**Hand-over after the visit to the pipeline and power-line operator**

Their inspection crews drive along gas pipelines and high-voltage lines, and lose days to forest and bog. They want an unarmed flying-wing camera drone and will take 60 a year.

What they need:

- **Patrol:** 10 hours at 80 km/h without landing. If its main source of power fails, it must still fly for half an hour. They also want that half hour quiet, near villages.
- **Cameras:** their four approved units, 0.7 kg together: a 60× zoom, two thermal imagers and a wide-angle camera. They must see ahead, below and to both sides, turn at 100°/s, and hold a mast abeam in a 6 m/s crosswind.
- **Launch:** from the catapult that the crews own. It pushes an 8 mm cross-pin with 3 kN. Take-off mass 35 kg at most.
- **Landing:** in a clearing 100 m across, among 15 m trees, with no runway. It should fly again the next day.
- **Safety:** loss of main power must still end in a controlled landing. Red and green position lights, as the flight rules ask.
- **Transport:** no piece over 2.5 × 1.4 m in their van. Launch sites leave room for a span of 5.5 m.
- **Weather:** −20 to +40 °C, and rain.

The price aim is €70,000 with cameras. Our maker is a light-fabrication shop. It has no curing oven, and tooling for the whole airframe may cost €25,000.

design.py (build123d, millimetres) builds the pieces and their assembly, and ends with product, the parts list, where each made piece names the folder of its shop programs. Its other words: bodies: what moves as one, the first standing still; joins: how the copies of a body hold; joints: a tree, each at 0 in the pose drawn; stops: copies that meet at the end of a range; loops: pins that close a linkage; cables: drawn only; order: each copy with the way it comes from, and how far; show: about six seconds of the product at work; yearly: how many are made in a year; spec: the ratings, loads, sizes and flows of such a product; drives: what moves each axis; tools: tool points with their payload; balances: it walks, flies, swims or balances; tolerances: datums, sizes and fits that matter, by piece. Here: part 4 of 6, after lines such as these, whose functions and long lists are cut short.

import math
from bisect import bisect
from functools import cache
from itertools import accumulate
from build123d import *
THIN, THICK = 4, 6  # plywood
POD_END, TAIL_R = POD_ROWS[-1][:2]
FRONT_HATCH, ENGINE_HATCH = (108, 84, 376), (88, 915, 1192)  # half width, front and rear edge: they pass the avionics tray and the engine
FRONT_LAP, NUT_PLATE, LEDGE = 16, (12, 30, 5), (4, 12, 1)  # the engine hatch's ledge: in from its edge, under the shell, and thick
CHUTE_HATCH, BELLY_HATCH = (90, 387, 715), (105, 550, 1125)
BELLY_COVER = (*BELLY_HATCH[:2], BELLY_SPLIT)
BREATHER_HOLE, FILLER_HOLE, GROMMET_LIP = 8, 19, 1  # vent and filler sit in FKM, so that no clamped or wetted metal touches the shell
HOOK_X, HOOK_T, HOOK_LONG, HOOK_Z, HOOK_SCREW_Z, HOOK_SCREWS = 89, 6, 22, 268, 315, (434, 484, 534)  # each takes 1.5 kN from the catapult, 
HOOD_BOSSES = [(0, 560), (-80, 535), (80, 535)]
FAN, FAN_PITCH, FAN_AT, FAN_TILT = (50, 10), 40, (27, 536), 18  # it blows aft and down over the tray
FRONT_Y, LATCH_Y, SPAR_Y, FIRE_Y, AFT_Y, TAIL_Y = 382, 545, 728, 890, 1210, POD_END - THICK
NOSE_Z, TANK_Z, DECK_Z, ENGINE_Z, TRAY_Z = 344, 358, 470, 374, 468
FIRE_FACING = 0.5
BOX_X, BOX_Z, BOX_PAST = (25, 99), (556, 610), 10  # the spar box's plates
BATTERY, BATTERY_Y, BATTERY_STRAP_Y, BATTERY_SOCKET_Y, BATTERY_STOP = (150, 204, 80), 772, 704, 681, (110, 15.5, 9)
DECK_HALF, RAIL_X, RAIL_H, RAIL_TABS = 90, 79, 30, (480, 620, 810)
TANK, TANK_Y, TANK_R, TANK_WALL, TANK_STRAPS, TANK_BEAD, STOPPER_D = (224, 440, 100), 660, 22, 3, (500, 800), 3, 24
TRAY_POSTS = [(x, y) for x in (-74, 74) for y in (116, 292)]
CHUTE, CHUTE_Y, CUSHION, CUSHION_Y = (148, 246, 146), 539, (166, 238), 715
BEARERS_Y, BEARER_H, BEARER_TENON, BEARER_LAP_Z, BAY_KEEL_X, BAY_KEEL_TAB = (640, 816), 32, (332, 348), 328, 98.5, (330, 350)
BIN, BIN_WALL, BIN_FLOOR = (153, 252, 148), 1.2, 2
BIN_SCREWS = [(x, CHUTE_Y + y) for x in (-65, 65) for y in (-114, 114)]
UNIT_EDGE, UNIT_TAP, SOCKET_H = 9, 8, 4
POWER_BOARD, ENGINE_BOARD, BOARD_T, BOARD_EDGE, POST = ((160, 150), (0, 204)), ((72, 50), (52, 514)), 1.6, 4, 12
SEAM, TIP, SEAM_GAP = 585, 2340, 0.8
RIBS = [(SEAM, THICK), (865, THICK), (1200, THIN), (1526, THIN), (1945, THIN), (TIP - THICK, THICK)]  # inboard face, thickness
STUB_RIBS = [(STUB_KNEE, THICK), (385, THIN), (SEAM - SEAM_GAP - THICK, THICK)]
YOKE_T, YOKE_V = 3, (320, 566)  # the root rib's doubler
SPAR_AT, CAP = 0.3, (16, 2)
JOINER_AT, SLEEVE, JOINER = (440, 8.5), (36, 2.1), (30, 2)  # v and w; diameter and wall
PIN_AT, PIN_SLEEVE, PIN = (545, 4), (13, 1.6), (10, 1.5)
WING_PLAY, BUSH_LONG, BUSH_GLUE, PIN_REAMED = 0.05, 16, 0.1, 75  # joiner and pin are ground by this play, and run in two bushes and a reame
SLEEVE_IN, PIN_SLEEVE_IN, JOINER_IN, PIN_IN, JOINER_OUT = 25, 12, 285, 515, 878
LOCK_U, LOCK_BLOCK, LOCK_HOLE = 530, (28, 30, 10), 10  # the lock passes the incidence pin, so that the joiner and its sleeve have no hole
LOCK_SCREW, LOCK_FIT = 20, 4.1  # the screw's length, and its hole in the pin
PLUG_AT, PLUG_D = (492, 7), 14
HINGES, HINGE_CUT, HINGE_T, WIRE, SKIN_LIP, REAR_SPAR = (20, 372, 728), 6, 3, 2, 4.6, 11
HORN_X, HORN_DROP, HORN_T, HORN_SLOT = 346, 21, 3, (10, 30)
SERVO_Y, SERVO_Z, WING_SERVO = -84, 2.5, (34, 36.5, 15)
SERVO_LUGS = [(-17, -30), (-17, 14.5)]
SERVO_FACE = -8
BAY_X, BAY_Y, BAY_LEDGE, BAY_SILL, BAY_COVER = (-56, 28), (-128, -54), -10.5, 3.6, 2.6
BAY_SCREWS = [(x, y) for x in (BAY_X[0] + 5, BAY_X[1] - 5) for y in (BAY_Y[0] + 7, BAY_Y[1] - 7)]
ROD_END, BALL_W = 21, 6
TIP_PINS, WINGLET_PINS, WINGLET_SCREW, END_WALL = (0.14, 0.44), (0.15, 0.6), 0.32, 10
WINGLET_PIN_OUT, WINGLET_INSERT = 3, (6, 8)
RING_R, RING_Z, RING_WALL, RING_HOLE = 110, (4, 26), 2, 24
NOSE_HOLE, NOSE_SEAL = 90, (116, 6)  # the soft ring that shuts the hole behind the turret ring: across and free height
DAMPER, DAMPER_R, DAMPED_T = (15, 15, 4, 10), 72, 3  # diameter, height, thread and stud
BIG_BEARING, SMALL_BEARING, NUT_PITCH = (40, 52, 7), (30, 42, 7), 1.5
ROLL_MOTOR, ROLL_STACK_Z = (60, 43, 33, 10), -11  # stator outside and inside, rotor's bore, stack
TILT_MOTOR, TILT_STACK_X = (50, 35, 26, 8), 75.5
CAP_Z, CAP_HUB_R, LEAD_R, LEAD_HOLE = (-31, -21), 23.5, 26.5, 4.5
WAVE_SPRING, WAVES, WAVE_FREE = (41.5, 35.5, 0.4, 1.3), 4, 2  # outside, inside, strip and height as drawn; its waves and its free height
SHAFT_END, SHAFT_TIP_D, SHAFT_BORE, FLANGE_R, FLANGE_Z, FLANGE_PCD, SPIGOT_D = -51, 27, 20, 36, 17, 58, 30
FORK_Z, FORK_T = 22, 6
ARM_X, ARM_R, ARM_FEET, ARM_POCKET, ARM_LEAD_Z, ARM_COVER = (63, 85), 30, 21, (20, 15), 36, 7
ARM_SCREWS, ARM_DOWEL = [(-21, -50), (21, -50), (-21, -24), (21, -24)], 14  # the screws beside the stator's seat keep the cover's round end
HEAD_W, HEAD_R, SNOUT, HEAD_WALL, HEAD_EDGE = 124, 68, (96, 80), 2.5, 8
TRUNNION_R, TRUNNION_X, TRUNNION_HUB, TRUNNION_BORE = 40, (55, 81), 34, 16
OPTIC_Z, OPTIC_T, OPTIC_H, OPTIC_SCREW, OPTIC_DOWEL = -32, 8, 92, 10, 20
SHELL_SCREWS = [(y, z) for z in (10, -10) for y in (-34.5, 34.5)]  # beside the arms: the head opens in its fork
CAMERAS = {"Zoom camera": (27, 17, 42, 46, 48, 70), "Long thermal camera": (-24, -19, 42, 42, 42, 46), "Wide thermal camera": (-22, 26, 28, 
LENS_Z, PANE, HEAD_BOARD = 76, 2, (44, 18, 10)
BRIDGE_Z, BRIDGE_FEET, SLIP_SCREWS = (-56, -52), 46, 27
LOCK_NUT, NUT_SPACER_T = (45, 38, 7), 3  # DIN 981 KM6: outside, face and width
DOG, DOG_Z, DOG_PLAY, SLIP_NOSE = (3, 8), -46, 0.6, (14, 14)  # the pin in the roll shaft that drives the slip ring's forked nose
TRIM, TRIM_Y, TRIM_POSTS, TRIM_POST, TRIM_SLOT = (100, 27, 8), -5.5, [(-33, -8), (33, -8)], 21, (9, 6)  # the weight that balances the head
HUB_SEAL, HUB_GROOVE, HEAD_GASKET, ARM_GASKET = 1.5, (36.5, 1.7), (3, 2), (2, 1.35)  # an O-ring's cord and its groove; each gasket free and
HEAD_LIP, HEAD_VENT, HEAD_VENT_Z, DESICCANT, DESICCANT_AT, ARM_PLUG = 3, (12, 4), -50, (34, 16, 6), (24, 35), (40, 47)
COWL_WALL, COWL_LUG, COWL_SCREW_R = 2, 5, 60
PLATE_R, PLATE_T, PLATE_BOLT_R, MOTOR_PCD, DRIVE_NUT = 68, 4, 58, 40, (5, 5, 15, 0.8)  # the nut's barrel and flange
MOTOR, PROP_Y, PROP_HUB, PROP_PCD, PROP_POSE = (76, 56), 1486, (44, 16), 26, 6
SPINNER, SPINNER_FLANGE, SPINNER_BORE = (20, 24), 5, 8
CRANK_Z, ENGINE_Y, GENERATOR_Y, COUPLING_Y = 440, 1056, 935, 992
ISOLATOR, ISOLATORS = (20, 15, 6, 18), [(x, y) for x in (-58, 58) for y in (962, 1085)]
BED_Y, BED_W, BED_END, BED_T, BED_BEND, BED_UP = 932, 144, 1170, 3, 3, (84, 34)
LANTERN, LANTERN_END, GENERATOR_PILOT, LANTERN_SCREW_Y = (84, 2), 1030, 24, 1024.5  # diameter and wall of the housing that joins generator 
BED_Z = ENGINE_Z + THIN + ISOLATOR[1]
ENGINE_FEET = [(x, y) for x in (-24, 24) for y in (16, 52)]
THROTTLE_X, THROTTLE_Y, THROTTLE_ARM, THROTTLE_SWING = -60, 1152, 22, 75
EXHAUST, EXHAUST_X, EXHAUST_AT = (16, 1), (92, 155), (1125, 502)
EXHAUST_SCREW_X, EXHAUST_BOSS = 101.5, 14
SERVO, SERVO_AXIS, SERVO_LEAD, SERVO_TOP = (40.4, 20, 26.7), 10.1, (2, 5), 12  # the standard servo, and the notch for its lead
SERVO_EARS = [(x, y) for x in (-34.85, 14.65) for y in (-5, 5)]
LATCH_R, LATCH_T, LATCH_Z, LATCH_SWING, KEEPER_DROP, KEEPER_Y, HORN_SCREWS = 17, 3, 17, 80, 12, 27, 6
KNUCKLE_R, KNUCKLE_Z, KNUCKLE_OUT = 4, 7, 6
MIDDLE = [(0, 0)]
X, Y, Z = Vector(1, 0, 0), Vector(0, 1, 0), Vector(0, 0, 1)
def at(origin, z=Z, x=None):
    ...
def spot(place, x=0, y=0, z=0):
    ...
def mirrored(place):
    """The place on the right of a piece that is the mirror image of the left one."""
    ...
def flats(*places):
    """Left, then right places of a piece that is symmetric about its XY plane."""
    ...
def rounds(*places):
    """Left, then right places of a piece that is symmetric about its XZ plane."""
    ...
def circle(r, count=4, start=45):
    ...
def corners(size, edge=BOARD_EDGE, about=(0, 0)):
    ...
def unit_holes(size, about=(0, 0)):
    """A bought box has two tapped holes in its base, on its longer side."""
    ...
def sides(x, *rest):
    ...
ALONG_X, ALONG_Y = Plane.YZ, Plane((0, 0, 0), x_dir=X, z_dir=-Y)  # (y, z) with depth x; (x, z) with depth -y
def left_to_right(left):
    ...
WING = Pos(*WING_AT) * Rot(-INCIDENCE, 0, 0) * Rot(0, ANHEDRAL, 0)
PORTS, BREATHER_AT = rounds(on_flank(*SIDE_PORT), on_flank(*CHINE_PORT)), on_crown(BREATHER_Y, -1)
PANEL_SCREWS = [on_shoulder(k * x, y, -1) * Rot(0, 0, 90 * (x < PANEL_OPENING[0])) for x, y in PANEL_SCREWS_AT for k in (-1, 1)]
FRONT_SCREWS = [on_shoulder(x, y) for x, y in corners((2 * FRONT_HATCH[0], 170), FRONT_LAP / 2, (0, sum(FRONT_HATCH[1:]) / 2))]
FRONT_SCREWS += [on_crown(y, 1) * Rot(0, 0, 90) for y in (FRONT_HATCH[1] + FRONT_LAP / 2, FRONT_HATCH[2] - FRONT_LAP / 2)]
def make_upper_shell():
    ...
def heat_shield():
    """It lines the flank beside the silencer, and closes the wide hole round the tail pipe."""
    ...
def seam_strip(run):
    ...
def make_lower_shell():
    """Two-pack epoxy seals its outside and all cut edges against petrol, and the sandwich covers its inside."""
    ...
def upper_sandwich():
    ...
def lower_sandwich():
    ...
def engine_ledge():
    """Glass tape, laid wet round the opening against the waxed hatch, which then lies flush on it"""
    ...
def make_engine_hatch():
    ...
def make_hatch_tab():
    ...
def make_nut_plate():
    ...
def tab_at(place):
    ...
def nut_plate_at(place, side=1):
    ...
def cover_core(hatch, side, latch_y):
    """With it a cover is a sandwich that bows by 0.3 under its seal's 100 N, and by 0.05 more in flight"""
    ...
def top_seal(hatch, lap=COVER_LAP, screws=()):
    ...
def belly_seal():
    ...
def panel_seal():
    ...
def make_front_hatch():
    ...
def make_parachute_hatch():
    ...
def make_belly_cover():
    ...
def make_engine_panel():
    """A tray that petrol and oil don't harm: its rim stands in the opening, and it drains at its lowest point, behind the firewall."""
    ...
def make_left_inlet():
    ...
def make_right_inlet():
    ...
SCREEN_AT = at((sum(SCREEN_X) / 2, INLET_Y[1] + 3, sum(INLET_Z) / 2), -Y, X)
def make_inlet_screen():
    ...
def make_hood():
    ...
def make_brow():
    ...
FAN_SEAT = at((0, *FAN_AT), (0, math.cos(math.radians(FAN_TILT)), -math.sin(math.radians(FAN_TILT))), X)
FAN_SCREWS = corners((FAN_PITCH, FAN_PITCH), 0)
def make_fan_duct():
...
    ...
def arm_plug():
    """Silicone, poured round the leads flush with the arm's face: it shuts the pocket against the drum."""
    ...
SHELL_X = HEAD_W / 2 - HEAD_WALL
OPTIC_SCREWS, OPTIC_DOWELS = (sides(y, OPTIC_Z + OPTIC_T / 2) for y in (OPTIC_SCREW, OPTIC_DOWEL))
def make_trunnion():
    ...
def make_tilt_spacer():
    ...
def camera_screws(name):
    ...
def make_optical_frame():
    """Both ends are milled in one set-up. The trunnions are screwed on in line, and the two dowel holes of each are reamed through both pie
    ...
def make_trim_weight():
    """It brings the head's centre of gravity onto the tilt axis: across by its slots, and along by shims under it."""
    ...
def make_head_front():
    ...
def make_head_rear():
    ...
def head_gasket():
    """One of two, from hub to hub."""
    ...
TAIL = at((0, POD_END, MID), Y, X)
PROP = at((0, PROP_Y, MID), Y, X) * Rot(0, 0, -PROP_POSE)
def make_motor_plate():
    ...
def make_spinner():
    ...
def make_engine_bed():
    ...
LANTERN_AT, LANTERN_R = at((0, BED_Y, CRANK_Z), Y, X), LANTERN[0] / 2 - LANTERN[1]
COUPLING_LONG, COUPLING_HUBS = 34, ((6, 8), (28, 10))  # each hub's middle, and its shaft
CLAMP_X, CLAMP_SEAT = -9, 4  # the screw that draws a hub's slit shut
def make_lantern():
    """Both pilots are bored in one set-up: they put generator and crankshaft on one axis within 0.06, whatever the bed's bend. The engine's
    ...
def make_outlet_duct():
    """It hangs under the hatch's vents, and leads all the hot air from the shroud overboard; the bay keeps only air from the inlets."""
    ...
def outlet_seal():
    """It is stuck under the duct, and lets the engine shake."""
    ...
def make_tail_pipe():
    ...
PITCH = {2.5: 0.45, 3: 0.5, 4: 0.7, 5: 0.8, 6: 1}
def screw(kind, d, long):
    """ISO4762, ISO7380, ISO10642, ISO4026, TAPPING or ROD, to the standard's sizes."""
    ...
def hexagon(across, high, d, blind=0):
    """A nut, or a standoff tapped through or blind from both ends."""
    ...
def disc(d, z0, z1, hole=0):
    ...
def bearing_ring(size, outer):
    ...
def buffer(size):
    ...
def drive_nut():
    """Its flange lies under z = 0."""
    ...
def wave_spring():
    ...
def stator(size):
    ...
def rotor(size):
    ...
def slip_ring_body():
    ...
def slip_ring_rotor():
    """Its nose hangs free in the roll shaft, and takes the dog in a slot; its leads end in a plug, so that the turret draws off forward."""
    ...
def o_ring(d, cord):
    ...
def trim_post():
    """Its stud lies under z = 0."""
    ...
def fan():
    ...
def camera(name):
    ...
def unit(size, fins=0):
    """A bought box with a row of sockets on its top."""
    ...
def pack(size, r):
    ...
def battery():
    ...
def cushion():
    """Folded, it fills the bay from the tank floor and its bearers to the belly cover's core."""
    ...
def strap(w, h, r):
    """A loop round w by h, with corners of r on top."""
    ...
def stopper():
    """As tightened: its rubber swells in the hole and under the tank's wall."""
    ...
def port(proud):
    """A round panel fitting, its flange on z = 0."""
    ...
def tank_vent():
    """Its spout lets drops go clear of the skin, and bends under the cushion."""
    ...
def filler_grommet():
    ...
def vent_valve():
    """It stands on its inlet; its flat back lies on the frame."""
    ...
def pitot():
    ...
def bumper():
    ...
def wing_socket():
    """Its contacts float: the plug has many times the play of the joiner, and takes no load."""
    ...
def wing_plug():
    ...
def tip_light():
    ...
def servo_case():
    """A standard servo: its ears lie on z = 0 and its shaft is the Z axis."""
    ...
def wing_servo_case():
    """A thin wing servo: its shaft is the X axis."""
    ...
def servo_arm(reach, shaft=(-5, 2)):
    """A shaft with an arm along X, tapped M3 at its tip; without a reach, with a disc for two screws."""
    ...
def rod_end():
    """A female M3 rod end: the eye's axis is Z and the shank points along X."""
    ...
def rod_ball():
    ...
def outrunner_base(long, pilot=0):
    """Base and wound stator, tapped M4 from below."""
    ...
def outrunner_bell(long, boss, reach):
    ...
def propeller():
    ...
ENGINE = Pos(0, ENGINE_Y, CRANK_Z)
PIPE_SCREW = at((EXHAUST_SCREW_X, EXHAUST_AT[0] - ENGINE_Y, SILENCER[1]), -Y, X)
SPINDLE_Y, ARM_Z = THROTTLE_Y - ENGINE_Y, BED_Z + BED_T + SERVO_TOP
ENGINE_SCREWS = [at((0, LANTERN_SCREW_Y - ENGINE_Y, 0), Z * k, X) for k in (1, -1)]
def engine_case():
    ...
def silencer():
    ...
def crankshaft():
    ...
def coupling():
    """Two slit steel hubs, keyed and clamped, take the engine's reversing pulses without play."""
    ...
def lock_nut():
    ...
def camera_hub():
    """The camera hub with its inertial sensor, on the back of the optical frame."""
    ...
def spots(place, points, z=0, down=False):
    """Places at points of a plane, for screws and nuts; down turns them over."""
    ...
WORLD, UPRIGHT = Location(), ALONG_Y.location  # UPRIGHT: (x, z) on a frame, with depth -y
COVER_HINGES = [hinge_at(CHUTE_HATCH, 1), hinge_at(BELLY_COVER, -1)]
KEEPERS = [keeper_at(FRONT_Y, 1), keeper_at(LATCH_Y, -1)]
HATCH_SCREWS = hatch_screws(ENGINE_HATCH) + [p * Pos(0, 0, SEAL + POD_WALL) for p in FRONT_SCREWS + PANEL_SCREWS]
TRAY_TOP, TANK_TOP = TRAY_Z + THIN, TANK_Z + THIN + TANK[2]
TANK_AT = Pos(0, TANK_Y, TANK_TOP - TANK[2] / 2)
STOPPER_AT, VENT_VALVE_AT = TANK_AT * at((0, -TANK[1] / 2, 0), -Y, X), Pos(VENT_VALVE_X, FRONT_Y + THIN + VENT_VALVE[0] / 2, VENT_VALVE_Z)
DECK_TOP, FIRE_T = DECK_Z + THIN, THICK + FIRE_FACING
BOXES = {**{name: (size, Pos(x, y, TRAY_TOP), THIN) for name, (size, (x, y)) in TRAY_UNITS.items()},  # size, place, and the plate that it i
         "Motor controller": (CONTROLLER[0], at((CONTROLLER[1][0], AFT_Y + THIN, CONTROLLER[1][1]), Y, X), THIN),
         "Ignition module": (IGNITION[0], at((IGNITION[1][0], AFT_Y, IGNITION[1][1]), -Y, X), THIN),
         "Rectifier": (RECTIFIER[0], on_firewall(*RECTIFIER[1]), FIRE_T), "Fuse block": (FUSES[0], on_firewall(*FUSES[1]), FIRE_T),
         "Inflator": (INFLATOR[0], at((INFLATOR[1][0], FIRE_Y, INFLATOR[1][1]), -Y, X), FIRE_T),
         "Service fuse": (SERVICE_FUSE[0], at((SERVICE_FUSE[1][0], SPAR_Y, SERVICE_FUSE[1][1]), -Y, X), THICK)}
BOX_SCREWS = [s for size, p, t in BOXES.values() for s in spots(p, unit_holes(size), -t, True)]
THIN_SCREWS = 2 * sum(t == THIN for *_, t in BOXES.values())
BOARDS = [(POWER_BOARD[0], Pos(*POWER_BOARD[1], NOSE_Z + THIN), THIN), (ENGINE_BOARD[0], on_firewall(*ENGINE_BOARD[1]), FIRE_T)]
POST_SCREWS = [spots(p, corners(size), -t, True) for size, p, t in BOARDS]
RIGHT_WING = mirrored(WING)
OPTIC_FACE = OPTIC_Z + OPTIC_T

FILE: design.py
GENERATOR, COUPLING = at((0, GENERATOR_Y, CRANK_Z), Y, X), at((0, COUPLING_Y, CRANK_Z), Y, Z)
GENERATOR_LONG = 54
LANTERN_SCREWS = [ENGINE * place * Pos(0, 0, LANTERN[0] / 2) for place in ENGINE_SCREWS]
HOOK_SEATS = rounds(*(at((KEEL_X + THICK / 2, y, HOOK_SCREW_Z), X, Y) for y in HOOK_SCREWS))
THROTTLE_SERVO = at((THROTTLE_X, THROTTLE_Y, BED_Z + BED_T), Z, -X)
SERVOS = [(LATCHES[0], THIN), (LATCHES[1], THIN), (THROTTLE_SERVO, BED_T)]  # place, and the plate that it is screwed to
THROTTLE_ARMS = [at((x, THROTTLE_Y, ARM_Z), Z, Y) for x in (THROTTLE_X, 0)]
THROTTLE_EYES = [at((x, THROTTLE_Y + THROTTLE_ARM, ARM_Z + 5 + BALL_W / 2), Z, X * k) for x, k in ((THROTTLE_X, 1), (0, -1))]
WING_ARM = SERVO_Z + HORN_DROP
WING_EYES = [BAY * at((0, y, -HORN_DROP), X, Y * k) for y, k in ((SERVO_Y, 1), (0, -1))]
ALL_EYES = rounds(*WING_EYES) + THROTTLE_EYES
ELEVON_AT = ELEVON * at((0, 0, 0), X, Y)
PROP_REACH = PROP_Y - POD_END - PLATE_T
TRIM_Z = OPTIC_Z - TRIM_POST
HEAD_GASKETS = [HEAD, HEAD * Rot(0, 0, 180)]
BUSHES = rounds(*(along_span(u, JOINER_AT) for u in (JOINER_IN + 3, SEAM - SEAM_GAP - BUSH_LONG)))
LOCK_SEAT = PIN_AT[1] + PIN[0] / 2 - PIN[1] - 0.35 - LOCK_SCREW  # w of the lock screw's head when its tip bears
WING_ARMS = rounds(BAY * at((SERVO_FACE, SERVO_Y, SERVO_Z), X, -Z))


def rod_long(between):
    return abs(between) - 2 * ROD_END + 16


def links(eye, long):
    """The place of the threaded rod between two rod ends that stand long apart."""
    return eye * at((long - ROD_END + 8, 0, 0), X)


if __name__ == "__main__":
    cap, button, sunk = (lambda d, long, kind=kind: screw(kind, d, long) for kind in ("ISO4762", "ISO7380", "ISO10642"))
    tapping, nut3, nut4, nut6 = screw("TAPPING", 2.9, 9.5), hexagon(5.5, 4, 3), hexagon(7, 5, 4), hexagon(10, 7, 6)
    many = lambda places, piece: [place * piece for place in places]
    box = lambda name, fins=0: BOXES[name][1] * unit(BOXES[name][0], fins)
    lens = lambda name: HEAD * Pos(*CAMERAS[name][:2], OPTIC_FACE) * camera(name)
    pane = lambda name: HEAD * Pos(*CAMERAS[name][:2], SNOUT[1] - 1) * disc(CAMERAS[name][2], 0, PANE)
    small_bearings = [TURRET * Pos(0, 0, REAR_BEARING_Z), *(arm * Pos(0, 0, ARM_X[0] + 1) for arm in ARMS)]
    assembly = Compound(children=[
        make_lower_shell(),  # Lower shell-1
        make_upper_shell(),  # Upper shell-1
        lower_sandwich(),  # Lower sandwich-1
        upper_sandwich(),  # Upper sandwich-1
        make_front_hatch(),  # Front hatch-1
        make_engine_hatch(),  # Engine hatch-1
        engine_ledge(),  # Engine ledge-1
        *many([tab_at(p * Rot(0, 0, turned)) for p, turned in zip(HATCH_SCREWS, (180, 0))], make_hatch_tab()),  # Hatch tab
        *many([nut_plate_at(p) for p in FRONT_SCREWS] + [nut_plate_at(p, -1) for p in PANEL_SCREWS], make_nut_plate()),  # Nut plate
        top_seal(FRONT_HATCH, FRONT_LAP, FRONT_SCREWS),  # Front seal-1

        make_engine_panel(),  # Engine panel-1
        panel_seal(),  # Panel seal-1
        make_outlet_duct(),  # Outlet duct-1
        outlet_seal(),  # Outlet seal-1
        *many(HATCH_SCREWS, disc(8, 0, 1.5, 4.1)),  # Hatch washer
        *many([p * Pos(0, 0, 1.2) for p in HATCH_SCREWS], button(4, 12)),  # Hatch screw
        seam_strip(0),  # Left front strip-1
        seam_strip(1),  # Left rear strip-1
        left_to_right(seam_strip(0)),  # Right front strip-1
        left_to_right(seam_strip(1)),  # Right rear strip-1
        heat_shield(),  # Heat shield-1
        *many(BUMPERS, bumper()),  # Hatch bumper
        make_parachute_hatch(),  # Parachute hatch-1
        make_belly_cover(),  # Belly cover-1
        cover_core(CHUTE_HATCH, 1, FRONT_Y),  # Hatch core-1
        cover_core(BELLY_COVER, -1, LATCH_Y),  # Belly core-1
        top_seal(CHUTE_HATCH),  # Hatch seal-1
        belly_seal(),  # Belly seal-1
        *many(COVER_HINGES, make_hinge_base()),  # Hinge base
        *many(COVER_HINGES, make_hinge_leaf()),  # Hinge leaf
        *many([p * at((-20, 0, KNUCKLE_Z), X) for p in COVER_HINGES], disc(3, 0, 40)),  # Hinge pin
        *many(KEEPERS, make_keeper()),  # Keeper
        *many([p * at((0, 4, -KEEPER_DROP), -Y) for p in KEEPERS], disc(4, 0, 16)),  # Keeper pin
        *many([p for p, _ in SERVOS], servo_case()),  # Servo
        *many([p * Pos(0, 0, SERVO_TOP) for p in LATCHES], servo_arm(0)),  # Servo disc
        *many([p * Pos(0, 0, LATCH_Z + LATCH_T / 2) for p in LATCHES], make_latch_hook()),  # Latch hook
        *many([s for p in LATCHES for s in spots(p, sides(HORN_SCREWS, 0), LATCH_Z + LATCH_T)], button(3, 6)),  # Latch screw
        *many([s for p, _ in SERVOS for s in spots(p, SERVO_EARS, 2.5)], cap(3, 12)),  # Servo screw
        *many([s for p, t in SERVOS for s in spots(p, SERVO_EARS, -t, True)], nut3),  # Servo nut
        make_left_inlet(),  # Left inlet-1
        make_right_inlet(),  # Right inlet-1
        *many(flats(SCREEN_AT), make_inlet_screen()),  # Inlet screen
        PORTS[0] * port(1),  # Ignition switch-1
        PORTS[1] * port(1),  # Service socket-1
        PORTS[2] * port(2),  # Safety plug-1
        PORTS[3] * Pos(0, 0, GROMMET_LIP - 0.1) * port(4),  # Fuel filler-1
        PORTS[3] * filler_grommet(),  # Filler grommet-1
        VENT_VALVE_AT * vent_valve(),  # Vent valve-1
        BREATHER_AT * tank_vent(),  # Tank vent-1
        make_hood(),  # Hood-1
        make_brow(),  # Brow-1
        *many(spots(UPRIGHT, HOOD_BOSSES, -THICK, True), screw("TAPPING", 2.9, 13)),  # Hood screw
        make_fan_duct(),  # Fan duct-1
        FAN_SEAT * fan(),  # Fan-1
        *many(spots(FAN_SEAT, FAN_SCREWS, FAN[1]), screw("TAPPING", 2.9, 16)),  # Fan screw
        WING * PITOT_IN_WING * pitot(),  # Pitot probe-1
        *many(flats(at((HOOK_X, 0, 0), X, Y)), make_launch_hook()),  # Launch hook
        *many(flats(at((KEEL_X, 0, 0), X, Y)), make_keel()),  # Keel
        *many(flats(at((BAY_KEEL_X, 0, 0), X, Y)), make_bay_keel()),  # Bay keel
        *many([frame_at(y, THICK) for y in BEARERS_Y], make_floor_bearer()),  # Floor bearer
        frame_at(SPAR_Y, THICK) * make_spar_bearer(),  # Spar bearer-1
        *many(HOOK_SEATS, disc(10, 0, 1, 5.3)),  # Hook washer
        *many([p * Pos(0, 0, 1) for p in HOOK_SEATS], button(5, 12)),  # Hook screw
        TAIL * make_tail_cowl(),  # Tail cowl-1
        *many(spots(TAIL, sides(COWL_SCREW_R, 0), PLATE_T + COWL_LUG), cap(3, 8)),  # Cowl screw
        frame_at(0, THICK) * make_nose_frame(),  # Nose frame-1
        frame_at(FRONT_Y, THIN) * make_front_frame(),  # Front frame-1
        frame_at(LATCH_Y, THIN) * make_latch_frame(),  # Latch frame-1
        frame_at(SPAR_Y, THICK) * make_spar_frame(),  # Spar frame-1
        frame_at(FIRE_Y, THICK) * make_firewall(),  # Firewall-1
        frame_at(FIRE_Y + THICK, FIRE_FACING) * make_firewall_facing(),  # Firewall facing-1
        frame_at(AFT_Y, THIN) * make_aft_frame(),  # Aft frame-1
        frame_at(TAIL_Y, THICK) * make_tail_frame(),  # Tail frame-1
        Pos(0, 0, NOSE_Z + THIN / 2) * make_nose_floor(),  # Nose floor-1
        Pos(0, 0, TANK_Z + THIN / 2) * make_tank_floor(),  # Tank floor-1
        Pos(0, 0, DECK_Z + THIN / 2) * make_parachute_deck(),  # Parachute deck-1
        *many(flats(at((RAIL_X, 0, 0), X, Y)), make_deck_rail()),  # Deck rail
        Pos(0, 0, ENGINE_Z + THIN / 2) * make_engine_floor(),  # Engine floor-1
        *many(flats(at((BOX_X[0], 0, 0), X, Y)), make_inner_box_plate()),  # Inner box plate
        *many(flats(at((BOX_X[1], 0, 0), X, Y)), make_outer_box_plate()),  # Outer box plate
        Pos(0, BATTERY_Y, DECK_TOP) * battery(),  # Battery-1
        Pos(0, BATTERY_Y + (BATTERY[1] + BATTERY_STOP[1]) / 2 + 0.4, DECK_TOP + BATTERY_STOP[2] / 2) * make_battery_stop(),  # Battery stop-1
        Pos(0, BATTERY_STRAP_Y, DECK_Z) * strap(BATTERY[0], BATTERY[2] + THIN, 4),  # Battery strap-1
        TANK_AT * make_tank(),  # Tank-1
        *many([Pos(0, y, TANK_Z) for y in TANK_STRAPS], strap(TANK[0] - 2 * TANK_BEAD, TANK[2] + THIN - TANK_BEAD, TANK_R - TANK_BEAD)),  # Tank strap
        STOPPER_AT * stopper(),  # Tank stopper-1
        Pos(0, CHUTE_Y, DECK_TOP) * make_parachute_bin(),  # Parachute bin-1
        *many(spots(WORLD, BIN_SCREWS, DECK_Z), drive_nut()),  # Bin nut
        *many(spots(WORLD, BIN_SCREWS, DECK_TOP + BIN_FLOOR), button(4, 6)),  # Bin screw
        Pos(0, CHUTE_Y, DECK_TOP + BIN_FLOOR) * pack(CHUTE, 24),  # Parachute-1
        cushion(),  # Cushion-1
        Pos(0, 0, TRAY_Z + THIN / 2) * make_avionics_tray(),  # Avionics tray-1
        *many(spots(WORLD, TRAY_POSTS, NOSE_Z + THIN), hexagon(8, TRAY_Z - NOSE_Z - THIN, 4, 10)),  # Tray post
        *many(spots(WORLD, TRAY_POSTS, NOSE_Z, True) + spots(WORLD, TRAY_POSTS, TRAY_TOP), button(4, 10)),  # Tray screw
        box("Turret controller"),  # Turret controller-1
        box("Satellite receiver"),  # Satellite receiver-1
        box("Video encoder", 8),  # Video encoder-1
        box("Radio", 12),  # Radio-1
        box("Autopilot"),  # Autopilot-1
        box("Backup cell"),  # Backup cell-1
        box("Rectifier", 8),  # Rectifier-1
        box("Fuse block"),  # Fuse block-1
        box("Motor controller", 8),  # Motor controller-1
        box("Ignition module"),  # Ignition module-1
        box("Inflator"),  # Inflator-1
        box("Service fuse"),  # Service fuse-1
        *many(BOX_SCREWS[:THIN_SCREWS], button(3, 10)),  # Box screw
        *many(BOX_SCREWS[THIN_SCREWS:] + POST_SCREWS[1], button(3, 12)),  # Firewall screw
        BOARDS[0][1] * Pos(0, 0, POST) * make_power_board(),  # Power board-1
        BOARDS[1][1] * Pos(0, 0, POST) * make_generator_board(),  # Generator board-1
        *many([s for size, p, t in BOARDS for s in spots(p, corners(size))], hexagon(5.5, POST, 3)),  # Board post
        *many(POST_SCREWS[0], button(3, 10)),  # Post screw
        *many([s for size, p, t in BOARDS for s in spots(p, corners(size), POST + BOARD_T)], button(3, 5)),  # Board screw

        TURRET * make_turret_ring(),  # Turret ring-1
        TURRET * disc(NOSE_SEAL[0], 0, NOSE_SEAL[1], NOSE_HOLE + 2),  # Nose seal-1
        TURRET * make_roll_housing(),  # Roll housing-1
        TURRET * make_roll_cap(),  # Roll cap-1
        TURRET * Pos(0, 0, DAMPED_Z - DAMPED_T / 2) * make_damped_plate(),  # Damped plate-1
        TURRET * make_encoder_bridge(),  # Encoder bridge-1
        *many(spots(TURRET, circle(DAMPER_R), DAMPED_Z), buffer(DAMPER)),  # Turret damper
        *many(spots(TURRET, circle(DAMPER_R)), disc(9, 0, 0.8, 4.3)),  # Damper washer
        *many(spots(TURRET, circle(DAMPER_R), 0.8), hexagon(7, 3.2, 4)),  # Damper front nut
        *many(spots(TURRET, circle(DAMPER_R), DAMPED_Z - DAMPED_T, True), nut4),  # Damper rear nut
        *many(spots(TURRET, RING_SCREWS, RING_Z[0] + RING_WALL), cap(3, 8)),  # Ring screw
        *many(spots(TURRET, CAP_SCREWS, CAP_Z[1], True), cap(3, 10)),  # Cap screw
        *many(spots(TURRET, PLATE_SCREWS, DAMPED_Z - DAMPED_T, True), cap(3, 14)),  # Plate screw
        *many(spots(TURRET, sides(BRIDGE_FEET, 0), DAMPED_Z - DAMPED_T - 3, True), cap(3, 6)),  # Bridge screw
        TURRET * Pos(0, 0, FRONT_BEARING_Z) * bearing_ring(BIG_BEARING, True),  # Big bearing outer-1
        TURRET * Pos(0, 0, FRONT_BEARING_Z) * bearing_ring(BIG_BEARING, False),  # Big bearing inner-1
        *many(small_bearings, bearing_ring(SMALL_BEARING, True)),  # Small bearing outer
        *many(small_bearings, bearing_ring(SMALL_BEARING, False)),  # Small bearing inner
        TURRET * Pos(0, 0, REAR_BEARING_Z - 0.5 - WAVE_SPRING[3] / 2) * wave_spring(),  # Wave spring-1
        TURRET * Pos(0, 0, ROLL_STACK_Z) * stator(ROLL_MOTOR),  # Roll stator-1
        TURRET * Pos(0, 0, ROLL_STACK_Z) * rotor(ROLL_MOTOR),  # Roll rotor-1
        ROLL * make_roll_shaft(),  # Roll shaft-1
        ROLL * make_front_spacer(),  # Front spacer-1
        ROLL * make_rear_spacer(),  # Rear spacer-1
        ROLL * make_nut_spacer(),  # Nut spacer-1
        ROLL * Pos(0, 0, NUT_Z) * lock_nut(),  # Lock nut-1
        ROLL * at((0, 0.2 - SHAFT_TIP_D / 2, DOG_Z), Y) * disc(DOG[0], 0, DOG[1]),  # Drive pin-1
        TURRET * Pos(0, 0, BRIDGE_Z[1]) * disc(44, 0, 3, SHAFT_TIP_D + 3),  # Roll encoder reader-1
        TURRET * Pos(0, 0, BRIDGE_Z[1] + 3.5) * disc(40, 0, 5, SHAFT_TIP_D),  # Roll encoder ring-1
        TURRET * Pos(0, 0, BRIDGE_Z[0]) * slip_ring_body(),  # Slip ring body-1
        ROLL * Pos(0, 0, BRIDGE_Z[0]) * slip_ring_rotor(),  # Slip ring rotor-1
        *many(spots(TURRET, sides(SLIP_SCREWS, 0), BRIDGE_Z[0] - 2, True), tapping),  # Slip ring screw
        ROLL * Pos(0, 0, FORK_Z + FORK_T / 2) * make_fork_plate(),  # Fork plate-1
        *many(spots(ROLL, circle(FLANGE_PCD / 2), FOOT_Z), button(3, 10)),  # Fork screw
        ROLL * make_drum(),  # Drum-1
        *many(spots(ROLL, DRUM_SCREWS, FORK_Z, True), screw("TAPPING", 2.9, 13)),  # Drum screw
        *many(ARMS, make_fork_arm()),  # Fork arm
        *many(spots(ROLL, ARM_SCREW_PLACES, FORK_Z, True), cap(4, 14)),  # Arm screw
        *many(spots(ROLL, ARM_DOWELS, FORK_Z), disc(4, 0, 12)),  # Arm dowel
        *many(ARMS, make_arm_cover()),  # Arm cover
        *many(ARMS, arm_gasket()),  # Arm gasket
        *many(ARMS, arm_plug()),  # Arm plug
        *many([s for arm in ARMS for s in spots(arm, ARM_SCREWS, ARM_X[1] + 3)], cap(3, 8)),  # Arm cover screw
        ARMS[0] * Pos(0, 0, TILT_STACK_X) * stator(TILT_MOTOR),  # Tilt stator-1
        ARMS[0] * Pos(0, 0, TILT_STACK_X) * rotor(TILT_MOTOR),  # Tilt rotor-1
        ARMS[1] * Pos(0, 0, TILT_STACK_X) * disc(TILT_MOTOR[0], 0, 4, 38),  # Tilt encoder reader-1
        ARMS[1] * Pos(0, 0, TILT_STACK_X - 2) * disc(37, 0, 6, TILT_MOTOR[2]),  # Tilt encoder ring-1
        *many(TRUNNIONS, make_trunnion()),  # Trunnion
        *many(TRUNNIONS, make_tilt_spacer()),  # Tilt spacer
        *many([s for p in TRUNNIONS for s in spots(p, OPTIC_SCREWS, SHELL_X)], sunk(3, 10)),  # Trunnion screw
        *many([s for p in TRUNNIONS for s in spots(p, OPTIC_DOWELS, TRUNNION_X[0] - 6)], disc(3, 0, 10)),  # Trunnion dowel
        HEAD * Pos(0, 0, OPTIC_Z + OPTIC_T / 2) * make_optical_frame(),  # Optical frame-1
        lens("Zoom camera"),  # Zoom camera-1
        lens("Long thermal camera"),  # Long thermal camera-1
        lens("Wide thermal camera"),  # Wide thermal camera-1
        lens("Wide camera"),  # Wide camera-1
        *many([s for name in CAMERAS for s in spots(HEAD, camera_screws(name), OPTIC_Z, True)], button(3, 12)),  # Camera screw
        HEAD * Pos(0, 0, OPTIC_Z) * camera_hub(),  # Camera hub-1
        *many(spots(HEAD, TRIM_POSTS, OPTIC_Z, True), trim_post()),  # Trim post
        HEAD * Pos(0, 0, TRIM_Z - TRIM[2] / 2) * make_trim_weight(),  # Trim weight-1
        *many(spots(HEAD, TRIM_POSTS, TRIM_Z - TRIM[2], True), disc(9, 0, 0.8, 3.2)),  # Trim washer
        *many(spots(HEAD, TRIM_POSTS, TRIM_Z - TRIM[2] - 0.8, True), button(3, 14)),  # Trim screw
        HEAD * Pos(*DESICCANT_AT, OPTIC_Z - DESICCANT[2]) * pack(DESICCANT, 2),  # Desiccant-1
        *many([p * Pos(0, 0, SHELL_X + HUB_GROOVE[1] / 2) for p in TRUNNIONS], o_ring(TRUNNION_HUB, HUB_SEAL)),  # Hub seal
        *many(HEAD_GASKETS, head_gasket()),  # Head gasket
        HEAD * at((SHELL_X, 0, HEAD_VENT_Z), -X) * disc(HEAD_VENT[0], 0.02, 0.4),  # Head vent-1
        HEAD * make_head_front(),  # Head front-1
        HEAD * make_head_rear(),  # Head rear-1
        *many([s for p in TRUNNIONS for s in spots(p, SHELL_SCREWS, HEAD_W / 2)], sunk(3, 6)),  # Head screw
        pane("Zoom camera"),  # Zoom window-1
        pane("Long thermal camera"),  # Long thermal window-1
        pane("Wide thermal camera"),  # Wide thermal window-1
        pane("Wide camera"),  # Wide window-1

        TAIL * Pos(0, 0, PLATE_T / 2) * make_motor_plate(),  # Motor plate-1
        *many(spots(TAIL, circle(PLATE_BOLT_R), PLATE_T), cap(4, 12)),  # Tail screw
        *many(spots(TAIL, circle(PLATE_BOLT_R), -THICK), drive_nut()),  # Tail nut
        TAIL * Pos(0, 0, PLATE_T) * outrunner_base(MOTOR[1]),  # Motor stator-1
        PROP * Pos(0, 0, -PROP_REACH) * outrunner_bell(MOTOR[1], 36, PROP_REACH),  # Motor bell-1
        *many(spots(TAIL, circle(MOTOR_PCD / 2), 0, True), cap(4, 10)),  # Motor screw
        PROP * propeller(),  # Propeller-1
        PROP * Pos(0, 0, PROP_HUB[1]) * make_spinner(),  # Spinner-1
        *many(spots(PROP, circle(PROP_PCD / 2), PROP_HUB[1] + SPINNER_FLANGE), cap(4, 30)),  # Propeller screw
        Pos(0, 0, BED_Z) * make_engine_bed(),  # Engine bed-1
        *many(spots(WORLD, ISOLATORS, ENGINE_Z + THIN), buffer(ISOLATOR)),  # Isolator
        *many(spots(WORLD, ISOLATORS, ENGINE_Z, True), disc(12, 0, 1.6, 6.4)),  # Isolator washer
        *many(spots(WORLD, ISOLATORS, BED_Z + BED_T) + spots(WORLD, ISOLATORS, ENGINE_Z - 1.6, True), nut6),  # Isolator nut
        ENGINE * engine_case(),  # Engine-1
        ENGINE * silencer(),  # Silencer-1
        ENGINE * crankshaft(),  # Crankshaft-1
        *many(spots(Pos(0, ENGINE_Y, BED_Z), ENGINE_FEET, 0, True), cap(4, 10)),  # Engine screw
        at((EXHAUST_X[0], *EXHAUST_AT), X, -Y) * make_tail_pipe(),  # Tail pipe-1
        ENGINE * PIPE_SCREW * Pos(0, 0, EXHAUST_BOSS) * button(4, 8),  # Pipe screw-1
        LANTERN_AT * make_lantern(),  # Lantern-1
        *many(LANTERN_SCREWS, button(3, 8)),  # Lantern screw
        *many(spots(LANTERN_AT, circle(MOTOR_PCD / 2), -BED_T, True), cap(4, 12)),  # Generator screw
        GENERATOR * outrunner_base(GENERATOR_LONG, GENERATOR_PILOT),  # Generator stator-1
        GENERATOR * outrunner_bell(GENERATOR_LONG, 8, COUPLING_Y + 15 - GENERATOR_Y),  # Generator bell-1
        COUPLING * coupling(),  # Coupling-1
        *many([COUPLING * at((CLAMP_X, CLAMP_SEAT, z), Y) for z, _ in COUPLING_HUBS], cap(4, 14)),  # Coupling screw
        THROTTLE_ARMS[0] * servo_arm(THROTTLE_ARM),  # Throttle arm-1
        THROTTLE_ARMS[1] * servo_arm(THROTTLE_ARM, (2, 26)),  # Throttle lever-1
        links(THROTTLE_EYES[0], -THROTTLE_X) * screw("ROD", 3, rod_long(THROTTLE_X)),  # Throttle rod-1
        *many(ALL_EYES, rod_end()),  # Rod end
        *many([eye * at((ROD_END, 0, 0), X) for eye in ALL_EYES], hexagon(5.5, 2.4, 3)),  # Jam nut
        *many(ALL_EYES, rod_ball()),  # Rod ball
        *many([p * Pos(0, 0, BALL_W / 2) for p in ALL_EYES], cap(3, 10)),  # Link screw

        CENTRE_AT * make_centre_tube(),  # Centre tube-1
        *many(rounds(along_span(SLEEVE_IN, JOINER_AT)), make_sleeve()),  # Sleeve
        *many(BUSHES, make_joiner_bush()),  # Joiner bush
        *many(rounds(along_span(PIN_SLEEVE_IN, PIN_AT)), make_pin_sleeve()),  # Pin sleeve
        *many(flats(along_span(LOCK_U, PIN_AT)), make_lock_block()),  # Lock block

        *many(rounds(WING * at((LOCK_U, PIN_AT[0], LOCK_SEAT), -Z)), button(4, LOCK_SCREW)),  # Lock screw
        *many(flats(rib_at(*STUB_RIBS[0])), make_stub_root_rib()),  # Stub root rib
        *many(flats(rib_at(*STUB_RIBS[1])), make_stub_middle_rib()),  # Stub middle rib
        *many(flats(rib_at(*STUB_RIBS[2])), make_stub_end_rib()),  # Stub end rib
        *many(rounds(along_span(SEAM - SEAM_GAP, PLUG_AT)), wing_socket()),  # Wing socket
        WING * make_left_upper_stub(),  # Left upper stub-1
        WING * make_left_lower_stub(),  # Left lower stub-1
        RIGHT_WING * make_right_upper_stub(),  # Right upper stub-1
        RIGHT_WING * make_right_lower_stub(),  # Right lower stub-1
        WING * make_left_upper_skin(),  # Left upper skin-1
        WING * make_left_lower_skin(),  # Left lower skin-1
        RIGHT_WING * make_right_upper_skin(),  # Right upper skin-1
        RIGHT_WING * make_right_lower_skin(),  # Right lower skin-1
        WING * stub_layer(1, PLY),  # Left upper stub ply-1
        WING * with_probe_hole(stub_layer(-1, PLY)),  # Left lower stub ply-1
        RIGHT_WING * left_to_right(stub_layer(1, PLY)),  # Right upper stub ply-1
        RIGHT_WING * left_to_right(stub_layer(-1, PLY)),  # Right lower stub ply-1
        WING * outer_layer(1, PLY),  # Left upper skin ply-1
        WING * outer_layer(-1, PLY),  # Left lower skin ply-1
        RIGHT_WING * left_to_right(outer_layer(1, PLY)),  # Right upper skin ply-1
        RIGHT_WING * left_to_right(outer_layer(-1, PLY)),  # Right lower skin ply-1
        WING * core(STUB_CORE, 1),  # Left upper stub core-1
        WING * core(WING_CORE, 1),  # Left upper front core-1
        WING * core(WING_CORE, 1, 1),  # Left upper rear core-1
        WING * core(STUB_CORE, -1),  # Left lower stub core-1
        WING * core(WING_CORE, -1),  # Left lower front core-1
        WING * core(WING_CORE, -1, 1),  # Left lower rear core-1
        RIGHT_WING * left_to_right(core(STUB_CORE, 1)),  # Right upper stub core-1
        RIGHT_WING * left_to_right(core(WING_CORE, 1)),  # Right upper front core-1
        RIGHT_WING * left_to_right(core(WING_CORE, 1, 1)),  # Right upper rear core-1
        RIGHT_WING * left_to_right(core(STUB_CORE, -1)),  # Right lower stub core-1
        RIGHT_WING * left_to_right(core(WING_CORE, -1)),  # Right lower front core-1
        RIGHT_WING * left_to_right(core(WING_CORE, -1, 1)),  # Right lower rear core-1
        WING * with_probe_hole(nose_tape(STUB_TAPE)),  # Left stub tape-1
        WING * nose_tape(WING_TAPE),  # Left wing tape-1
        RIGHT_WING * left_to_right(nose_tape(STUB_TAPE)),  # Right stub tape-1
        RIGHT_WING * left_to_right(nose_tape(WING_TAPE)),  # Right wing tape-1
        root_fillet(),  # Left root fillet-1
        left_to_right(root_fillet()),  # Right root fillet-1
        *many(flats(rib_at(*RIBS[0])), make_root_rib()),  # Root rib
        *many(flats(rib_at(YOKE_U, YOKE_T)), make_root_yoke()),  # Root yoke
        *many(flats(rib_at(*RIBS[1])), make_joiner_rib()),  # Joiner rib
        *many(flats(rib_at(*RIBS[2])), make_middle_rib()),  # Middle rib
        *many(flats(rib_at(*RIBS[3])), make_elevon_rib()),  # Elevon rib
        *many(flats(rib_at(*RIBS[4])), make_servo_rib()),  # Servo rib
        *many(flats(rib_at(*RIBS[5])), make_tip_rib()),  # Tip rib
        *many(flats(spar_at(SPAR_ENDS[0], chord_at(SPAR_ENDS[0], SPAR_AT), SPAR_SWEEP)), make_spar_web()),  # Spar web
        *many(flats(cap_at(-1), cap_at(1)), make_spar_cap()),  # Spar cap
        *many(flats(spar_at(REAR_ENDS[0], rear_v(REAR_ENDS[0]), TRAIL_SWEEP)), make_rear_spar()),  # Rear spar
        *many(rounds(along_span(JOINER_IN, JOINER_AT)), make_joiner()),  # Joiner
        *many(rounds(along_span(PIN_IN, PIN_AT)), make_incidence_pin()),  # Incidence pin
        *many(rounds(along_span(SEAM, PLUG_AT)), wing_plug()),  # Wing plug
        *many(rounds(ELEVON_AT), make_elevon()),  # Elevon
        *many(flats(*(ELEVON_AT * Pos(0, 0, z) for z in HINGES)), make_hinge_bracket()),  # Hinge bracket
        *many(rounds(ELEVON_AT * Pos(0, 0, WIRE_X[0])), make_hinge_wire()),  # Hinge wire
        *many(flats(ELEVON_AT * Pos(0, 0, HORN_X - (BALL_W + HORN_T) / 2)), make_horn()),  # Horn
        BAY * make_left_servo_frame(),  # Left servo frame-1
        BAY * make_left_servo_cover(),  # Left servo cover-1
        mirrored(BAY) * make_right_servo_frame(),  # Right servo frame-1
        mirrored(BAY) * make_right_servo_cover(),  # Right servo cover-1
        *many(rounds(*spots(BAY, BAY_SCREWS, BAY_LEDGE - BAY_COVER, True)), tapping),  # Bay screw
        *many(flats(BAY * Pos(SERVO_FACE, SERVO_Y, SERVO_Z)), wing_servo_case()),  # Wing servo
        *many(rounds(*spots(BAY * Pos(SERVO_FACE, SERVO_Y, SERVO_Z), SERVO_LUGS, 1.25)), tapping),  # Wing servo screw
        *many(WING_ARMS, servo_arm(WING_ARM)),  # Wing servo arm
        *many(rounds(links(WING_EYES[0], -SERVO_Y)), screw("ROD", 3, rod_long(SERVO_Y))),  # Pushrod
        WING * make_left_elbow(),  # Left elbow-1
        RIGHT_WING * make_right_elbow(),  # Right elbow-1
        *many(rounds(*(along_span(TIP - THICK, (chord_at(TIP, s), camber_at(TIP, s))) for s in TIP_PINS)), disc(4, 0, 12)),  # Elbow pin
        rounds(WING * LIGHT_IN_WING)[0] * tip_light(),  # Red light-1
        rounds(WING * LIGHT_IN_WING)[1] * tip_light(),  # Green light-1
        *many(flats(WINGLET), make_winglet()),  # Winglet
        *many(rounds(*(WINGLET * at((-WINGLET_PIN_OUT, winglet_v(s), 0), X) for s in WINGLET_PINS)), disc(4, 0, 12)),  # Winglet pin
        *many(rounds(WINGLET * at((0, winglet_v(WINGLET_SCREW), 0), -X)), disc(WINGLET_INSERT[0], -WINGLET_INSERT[1], 0, 5)),  # Winglet insert
        *many(rounds(WINGLET * at((-END_WALL, winglet_v(WINGLET_SCREW), 0), -X)), cap(5, 20)),  # Winglet screw
    ])


# ---------------------------------------------------------------- the product

GREY, DARK, BLACK, ALLOY = "#aab1b6 paint", "#2c3136 paint", "black plastic", "aluminium 6061-T6"


def n(name, *numbers):
    """Names of copies: n("Pin", 1, 2)."""
    return [f"{name}-{k}" for k in numbers or (1,)]


def first(name, count):
    return n(name, *range(1, count + 1))


def ones(*names):
    return [f"{name}-1" for name in names]


def xyz(v):
    return [round(c, 4) + 0.0 for c in Vector(v)]


def made(material, finish, *names):
    return {name: {"folder": name.lower().replace(" ", "_"), "material": material, "finish": finish} for name in names}


def bought(what, material, finish, grams, *threads):
    return {"bought": what, "material": material, "finish": finish, "grams": grams, **({"threads": [t for group in threads for t in group]} if threads else {})}


def tapped(d, places, z0, z1, on=WORLD, pitch=None, male=False):
    return [{"male": male, "d": d, "pitch": pitch or PITCH[d], "from": xyz(spot(on, x, y, z0)), "to": xyz(spot(on, x, y, z1))} for x, y in places]


def studs(size):
    _, high, thread, stud = size
    return tapped(thread, MIDDLE, 0, -stud, male=True) + tapped(thread, MIDDLE, high, high + stud, male=True)


def electronics(name, what, grams, finish=DARK):
    size = BOXES[name][0]
    return {name: bought(what, "aluminium", finish, grams, tapped(3, unit_holes(size), 0, UNIT_TAP))}


def imager(name, what, grams):
    return {name: bought(what, "aluminium", BLACK, grams, tapped(3, [(x - CAMERAS[name][0], 0) for x, _ in camera_screws(name)], 0, 6))}


SIDES = {"Left": 1, "Right": 2}
# Screws in metal and plain nuts are set with thread locker; those that are opened in the field have a nylon patch, and the pipe screw is wired
STANDARD = {
    "ISO4762 M3x6": ["Bridge screw"], "ISO4762 M3x8": ["Cowl screw", "Ring screw", "Arm cover screw"], "ISO4762 M3x10": ["Cap screw", "Link screw"], "ISO4762 M3x12": ["Servo screw"], "ISO4762 M3x14": ["Plate screw"],
    "ISO4762 M4x10": ["Motor screw", "Engine screw"], "ISO4762 M4x12": ["Tail screw", "Generator screw"], "ISO4762 M4x14": ["Arm screw", "Coupling screw"], "ISO4762 M4x30": ["Propeller screw"],
    "ISO7380 M3x5": ["Board screw"], "ISO7380 M3x6": ["Latch screw"], "ISO7380 M3x8": ["Lantern screw"], "ISO7380 M3x10": ["Box screw", "Post screw", "Fork screw"], "ISO7380 M3x12": ["Camera screw", "Firewall screw"], "ISO7380 M3x14": ["Trim screw"],
    "ISO7380 M4x6": ["Bin screw"], "ISO7380 M4x8": ["Pipe screw"], "ISO7380 M4x10": ["Tray screw"], "ISO7380 M4x12": ["Hatch screw"], f"ISO7380 M4x{LOCK_SCREW}": ["Lock screw"], "ISO7380 M5x12": ["Hook screw"],
    "ISO10642 M3x6": ["Head screw"], "ISO10642 M3x10": ["Trunnion screw"],
    "TAPPING 2.9x9.5": ["Slip ring screw", "Bay screw", "Wing servo screw"], "TAPPING 2.9x13": ["Hood screw", "Drum screw"], "TAPPING 2.9x16": ["Fan screw"],
    "ISO4032 M3": ["Jam nut"], "ISO10511 M3": ["Servo nut"], "ISO4032 M4": ["Damper front nut"], "ISO10511 M4": ["Damper rear nut"], "ISO7040 M6": ["Isolator nut"], "INSERT M5x8": ["Winglet insert"],
    "ISO7089 M4": ["Damper washer"], "ISO7089 M5": ["Hook washer"], "ISO7089 M6": ["Isolator washer"],
    "ISO2338 3x8": ["Drive pin"], "ISO2338 3x10": ["Trunnion dowel"], "ISO2338 3x40": ["Hinge pin"], "ISO2338 4x12": ["Arm dowel", "Elbow pin", "Winglet pin"], "ISO2338 4x16": ["Keeper pin"],
    f"ORING {TRUNNION_HUB}x{HUB_SEAL}": ["Hub seal"],
    f"ROD M3x{rod_long(THROTTLE_X)}": ["Throttle rod"], f"ROD M3x{rod_long(SERVO_Y)}": ["Pushrod"]}
STANDARD_SERVO, THIN_SERVO = "standard servo 7.4 V 2 N m with magnetic encoder", "thin wing servo 7.4 V 3.1 N m with magnetic encoder"
PETROL_ENGINE, GENERATOR_UNIT, MOTOR_UNIT = "petrol engine: two-stroke motor 35 cm3 2.2 kW with flywheel fan and shroud, 44 V starter and its relay, Hall sensor and silencer", "brushless generator 44 V 1.8 kW", "brushless outrunner motor 44 V 2.5 kW"
ROLL_UNIT, TILT_UNIT = "frameless torque motor 60 x 10, bore 33, 0.5 N m", "frameless torque motor 50 x 8, bore 26, 0.25 N m"
BIG_UNIT, SMALL_UNIT, LINK_END = "ball bearing 6808-2RS C3 40x52x7", "ball bearing 6806-2RS C3 30x42x7", "rod end M3 female"

FACES, CORE_GRAMS = ("upper", "lower"), {"stub": 55, "front": 43, "rear": 89}
PLY_GRAMS = {"upper stub": 100, "lower stub": 92, "upper skin": 203, "lower skin": 199}

PIECES = {
    **made("PC", GREY, "Lower shell", "Upper shell", "Front hatch", "Engine hatch", "Parachute hatch", "Belly cover", "Elevon",
           *(f"{side} {face} {part}" for side in SIDES for face in FACES for part in ("stub", "skin"))),
    **made("PA12", GREY, "Brow", "Tail cowl", "Winglet", "Hinge base", "Hinge leaf", "Engine panel", *(f"{side} {part}" for side in SIDES for part in ("inlet", "servo cover", "elbow"))),
    **made("PA12", DARK, "Hood", "Drum", "Arm cover", "Head front", "Head rear"),
    **made("PA12", "grey plastic", "Keeper", "Encoder bridge", "Parachute bin", "Left servo frame", "Right servo frame", "Fan duct", "Outlet duct"),
    **made("plywood", DARK, "Nose frame"),
    **made("plywood", "plywood", "Front frame", "Latch frame", "Spar frame", "Firewall", "Aft frame", "Tail frame", "Nose floor", "Tank floor", "Parachute deck", "Deck rail", "Engine floor", "Keel", "Bay keel", "Floor bearer", "Spar bearer", "Battery stop",
           "Inner box plate", "Avionics tray", "Stub root rib", "Stub middle rib", "Stub end rib", "Root rib", "Joiner rib", "Middle rib", "Elevon rib", "Servo rib", "Tip rib", "Spar web", "Rear spar"),
    **made(ALLOY, "aluminium", "Hatch tab", "Nut plate", "Latch hook", "Roll housing", "Roll cap", "Roll shaft", "Front spacer", "Rear spacer", "Damped plate", "Fork plate", "Trunnion", "Optical frame", "Motor plate",
           "Tilt spacer", "Nut spacer", "Lantern", "Pin sleeve", "Lock block", "Root yoke", "Hinge bracket", "Horn"),
    **made(ALLOY, GREY, "Outer box plate"),
    **made(ALLOY, DARK, "Turret ring", "Fork arm", "Spinner", "Inlet screen"),
    **made("aluminium 7075-T6", "aluminium", "Centre tube", "Sleeve", "Joiner", "Incidence pin"),
    **made("aluminium 5052-H32", "aluminium", "Engine bed", "Firewall facing"),
    **made("stainless steel 304", "stainless steel", "Launch hook", "Tail pipe", "Hinge wire", "Trim weight"),
    **made("phosphor bronze", "bronze", "Joiner bush"),
    **made("HDPE", "white plastic", "Tank"),
    **made("FR4", "green", "Power board", "Generator board"),
    **{name: {"bought": size} for size, names in STANDARD.items() for name in names},
    "Hatch seal": bought("soft self-adhesive EPDM foam tape 10 x 3", "foam", "black rubber", 4),
    "Belly seal": bought("soft self-adhesive NBR foam tape 10 x 3, petrol-proof", "foam", "black rubber", 4),
    "Panel seal": bought("soft self-adhesive NBR foam sheet 3 mm, petrol-proof, knife-cut", "foam", "black rubber", 7),
    "Outlet seal": bought("soft self-adhesive silicone foam tape 6 x 8, 200 C", "foam", "red rubber", 2),
    "Head gasket": bought("soft self-adhesive EPDM foam tape 1.2 x 3", "foam", "black rubber", 0.2),
    "Arm gasket": bought("soft self-adhesive EPDM foam sheet 2 mm, knife-cut", "foam", "black rubber", 0.6),
    "Arm plug": bought("neutral-cure silicone sealant", "silicone", "black rubber", 2),
    "Head vent": bought("self-adhesive vent membrane on a PET ring 12 mm, IP67", "PET", "white plastic", 0.1),
    "Desiccant": bought("self-adhesive molecular sieve pack 3 g", "molecular sieve", "white fabric", 3),
    "Hatch core": bought("carbon-faced PMI foam core sheet 12 mm, 900 g/m2", "foam", "black plastic", 35),
    "Belly core": bought("carbon-faced PMI foam core sheet 12 mm, 900 g/m2", "foam", "black plastic", 39),
    "Front seal": bought("soft self-adhesive EPDM foam tape 16 x 3", "foam", "black rubber", 7),
    "Nose seal": bought("soft self-adhesive EPDM foam ring 116 x 92 x 6", "foam", "black rubber", 3),
    "Hatch bumper": bought("self-adhesive rubber bumper 20 x 10", "rubber", "#aab1b6 rubber", 2),
    "Heat shield": bought("self-adhesive heat shield mat 2 mm, aluminium on glass fibre, 550 C", "glass fibre", "aluminium", 14),
    **{f"{side} {run} strip": bought("glass laminate strip 24 x 1", "glass fibre", "#c9cfb4 plastic", grams) for side in SIDES for run, grams in (("front", 35), ("rear", 17))},
    **{f"{half} sandwich": bought("glass cloth 160 g/m2 in epoxy resin on both sides of PMI foam sheet 3 mm", "glass fibre", "#c9cfb4 plastic", grams) for half, grams in (("Lower", 710), ("Upper", 640))},
    **{f"{side} {part} ply": bought("carbon cloth 160 g/m2 in epoxy resin, cut on the bias, 300 g/m2", "carbon fibre", "black plastic", grams) for side in SIDES for part, grams in PLY_GRAMS.items()},
    **{f"{side} {face} {panel} core": bought("glass-faced PMI foam core sheet 4 mm, 270 g/m2", "foam", "white plastic", grams) for side in SIDES for face in FACES for panel, grams in CORE_GRAMS.items()},
    **{f"{side} {part} tape": bought("glass tape 30 mm in epoxy resin", "glass fibre", GREY, grams) for side in SIDES for part, grams in (("stub", 8), ("wing", 33))},
    **{f"{side} root fillet": bought("light epoxy filler under glass tape", "epoxy resin", GREY, 35) for side in SIDES},
    "Engine ledge": bought("glass tape 16 mm in epoxy resin, four plies", "glass fibre", "#c9cfb4 plastic", 27),
    "Hatch washer": bought("EPDM washer 4 x 8 x 1.5", "rubber", "black rubber", 0.07),
    "Spar cap": bought("pultruded carbon strip 16 x 2", "carbon fibre", "black plastic", 90),
    "Servo": bought(STANDARD_SERVO, "aluminium", BLACK, 62),
    "Servo disc": bought(STANDARD_SERVO, "aluminium", "aluminium", 4, tapped(3, sides(HORN_SCREWS, 0), 2, 5)),
    "Throttle arm": bought(STANDARD_SERVO, "aluminium", "aluminium", 4, tapped(3, [(THROTTLE_ARM, 0)], 2, 5)),
    "Wing servo": bought(THIN_SERVO, "aluminium", BLACK, 45),
    "Wing servo arm": bought(THIN_SERVO, "aluminium", "aluminium", 3, tapped(3, [(WING_ARM, 0)], 2, 5)),
    "Rod end": bought(LINK_END, "steel", "zinc steel", 5, tapped(3, MIDDLE, ROD_END - 10, ROD_END, ALONG_X.location)),
    "Rod ball": bought(LINK_END, "steel", "steel", 1),
    "Ignition switch": bought("sealed key switch 16 mm, 3 positions, 2 poles, 24 V 1 A", "aluminium", "#8d9499 paint", 14),
    "Service socket": bought("sealed panel socket 16 mm 60 V 10 A with cap", "aluminium", "#8d9499 paint", 16),
    "Fuel filler": bought("dry-break fuel filler valve 16 mm with cap", "aluminium", "#8d9499 paint", 12),
    "Filler grommet": bought("grommet 16 x 19 x 2", "rubber FKM", "black rubber", 1),
    "Tank vent": bought("push-in vent grommet with spout 5 mm", "rubber FKM", "#aab1b6 rubber", 1),
    "Safety plug": bought("panel arming plug 16 mm 60 V 80 A", "PA6", "#5a6166 plastic", 28),
    "Vent valve": bought("tank vent valve with float, shuts against liquid and upside down, 5 mm", "acetal", BLACK, 8),
    "Pitot probe": bought("pitot-static probe 6 mm", "aluminium", DARK, 14),
    "Battery": bought("lithium-ion pack 12S 44 V 0.8 kWh with protection board, thermistor, enable input and fused outputs of 80 A and 10 A", "lithium cells", "#27406e plastic", 4500),
    "Battery strap": {**bought("hook-and-loop strap 25 mm", "fabric", "black fabric", 12), "flexible": True},
    "Tank strap": {**bought("hook-and-loop strap 25 mm", "fabric", "black fabric", 18), "flexible": True},
    "Tank stopper": bought("expanding tank stopper 24 mm with clunk, filter, three nipples and level sensor", "rubber FKM", "black rubber", 55),
    "Parachute": bought("packed parachute 12 m2 with spring pilot chute", "fabric", "#d8581c fabric", 1400),
    "Cushion": bought("folded landing cushion 200 l, 750 x 500 x 600, with relief valves 10 kPa", "fabric", "#555b60 fabric", 600),
    "Winglet screw": bought("nylon cap screw M5 x 20", "PA6", "white plastic", 0.7, tapped(5, MIDDLE, 0, -20, male=True)),
    "Trim washer": bought("large washer ISO 7093, 3.2 x 9 x 0.8", "stainless steel", "stainless steel", 0.35),
    "Trim post": bought(f"hexagon standoff M3 x {TRIM_POST}, male and female", "stainless steel", "stainless steel", 4, tapped(3, MIDDLE, 0, -6, male=True), tapped(3, MIDDLE, TRIM_POST - 9, TRIM_POST)),
    "Fan": bought("axial fan 50 x 50 x 10, 12 V 1.2 W, 18 m3/h, IP55", "PBT", BLACK, 20),
    "Tray post": bought("hexagon standoff M4 x 120", "aluminium", "aluminium", 17, tapped(4, MIDDLE, 0, 10), tapped(4, MIDDLE, TRAY_Z - NOSE_Z - THIN - 10, TRAY_Z - NOSE_Z - THIN)),
    "Tail nut": bought("drive-in nut M4", "steel", "zinc steel", 1.4, tapped(4, MIDDLE, -DRIVE_NUT[3], DRIVE_NUT[1])),
    "Bin nut": bought("drive-in nut M4", "steel", "zinc steel", 1.4, tapped(4, MIDDLE, -DRIVE_NUT[3], DRIVE_NUT[1])),
    "Board post": bought("hexagon standoff M3 x 12", "brass", "brass", 2, tapped(3, MIDDLE, 0, POST)),
    **electronics("Turret controller", "two-axis turret controller 12 V, 6 A a phase", 50),
    **electronics("Satellite receiver", "satellite receiver with patch aerial 7.4 V 1 W", 45),
    **electronics("Video encoder", "video encoder and navigation computer 12 V 8 W", 95),
    **electronics("Radio", "data and video radio with aerial 12 V 12 W", 150),
    **electronics("Autopilot", "autopilot with inertial unit, barometer, compass and airspeed sensor 7.4 V 3 W", 110),
    **electronics("Backup cell", "lithium iron phosphate backup pack 6.6 V 1.5 Ah, 15 A peak, with protection board, thermistor and enable input", 105, "#27406e plastic"),
    **electronics("Rectifier", "synchronous three-phase rectifier 100 V 60 A with charge limit, 54 V clamp and current sensor, on a heat sink", 190, "aluminium"),
    **electronics("Fuse block", "sealed fuse block 58 V with fuses of 50 A, 20 A and 1 A", 55, BLACK),
    **electronics("Service fuse", "sealed fuse holder 58 V with a fuse of 10 A and a blocking diode", 25, BLACK),
    **electronics("Motor controller", "brushless motor controller 60 V 80 A with brake", 190),
    **electronics("Ignition module", "shielded ignition module 7.4 V", 100, "aluminium"),
    **electronics("Inflator", "cushion inflator blower 7.4 V 60 W, 40 l/s at 0.8 kPa from 6 V up, with check valve and switch input", 240, BLACK),
    "Turret damper": bought("rubber buffer mount 15 x 15 M4, two studs 10 mm", "rubber", "black rubber", 9, studs(DAMPER)),
    "Isolator": bought("rubber buffer mount 20 x 15 M6, two studs 18 mm, chloroprene", "rubber", "black rubber", 22, studs(ISOLATOR)),
    "Big bearing outer": bought(BIG_UNIT, "bearing steel", "steel", 21),
    "Big bearing inner": bought(BIG_UNIT, "bearing steel", "steel", 12),
    "Small bearing outer": bought(SMALL_UNIT, "bearing steel", "steel", 17),
    "Small bearing inner": bought(SMALL_UNIT, "bearing steel", "steel", 9),
    "Wave spring": {**bought(f"wave spring washer 41.5 x 35.5 x 0.4, {WAVES} waves, free height {WAVE_FREE}", "spring steel", "steel", 1.2), "flexible": True},
    "Roll stator": bought(ROLL_UNIT, "steel", "copper", 140),
    "Roll rotor": bought(ROLL_UNIT, "steel", "steel", 54),
    "Tilt stator": bought(TILT_UNIT, "steel", "copper", 80),
    "Tilt rotor": bought(TILT_UNIT, "steel", "steel", 32),
    "Lock nut": bought("slotted lock nut DIN 981 KM6, M30 x 1.5", "steel", "steel", 43, tapped(SMALL_BEARING[0], MIDDLE, 0, LOCK_NUT[2], pitch=NUT_PITCH)),
    "Roll encoder reader": bought("absolute ring encoder 44 mm 5 V", "FR4", "green plastic", 6),
    "Roll encoder ring": bought("absolute ring encoder 44 mm 5 V", "steel", "steel", 18),
    "Tilt encoder reader": bought("absolute ring encoder 50 mm 5 V", "FR4", "green plastic", 7),
    "Tilt encoder ring": bought("absolute ring encoder 50 mm 5 V", "steel", "steel", 18),
    "Slip ring body": bought("capsule slip ring 24 ways 2 A with video pair", "PBT", BLACK, 28),
    "Slip ring rotor": bought("capsule slip ring 24 ways 2 A with video pair", "PBT", BLACK, 12),
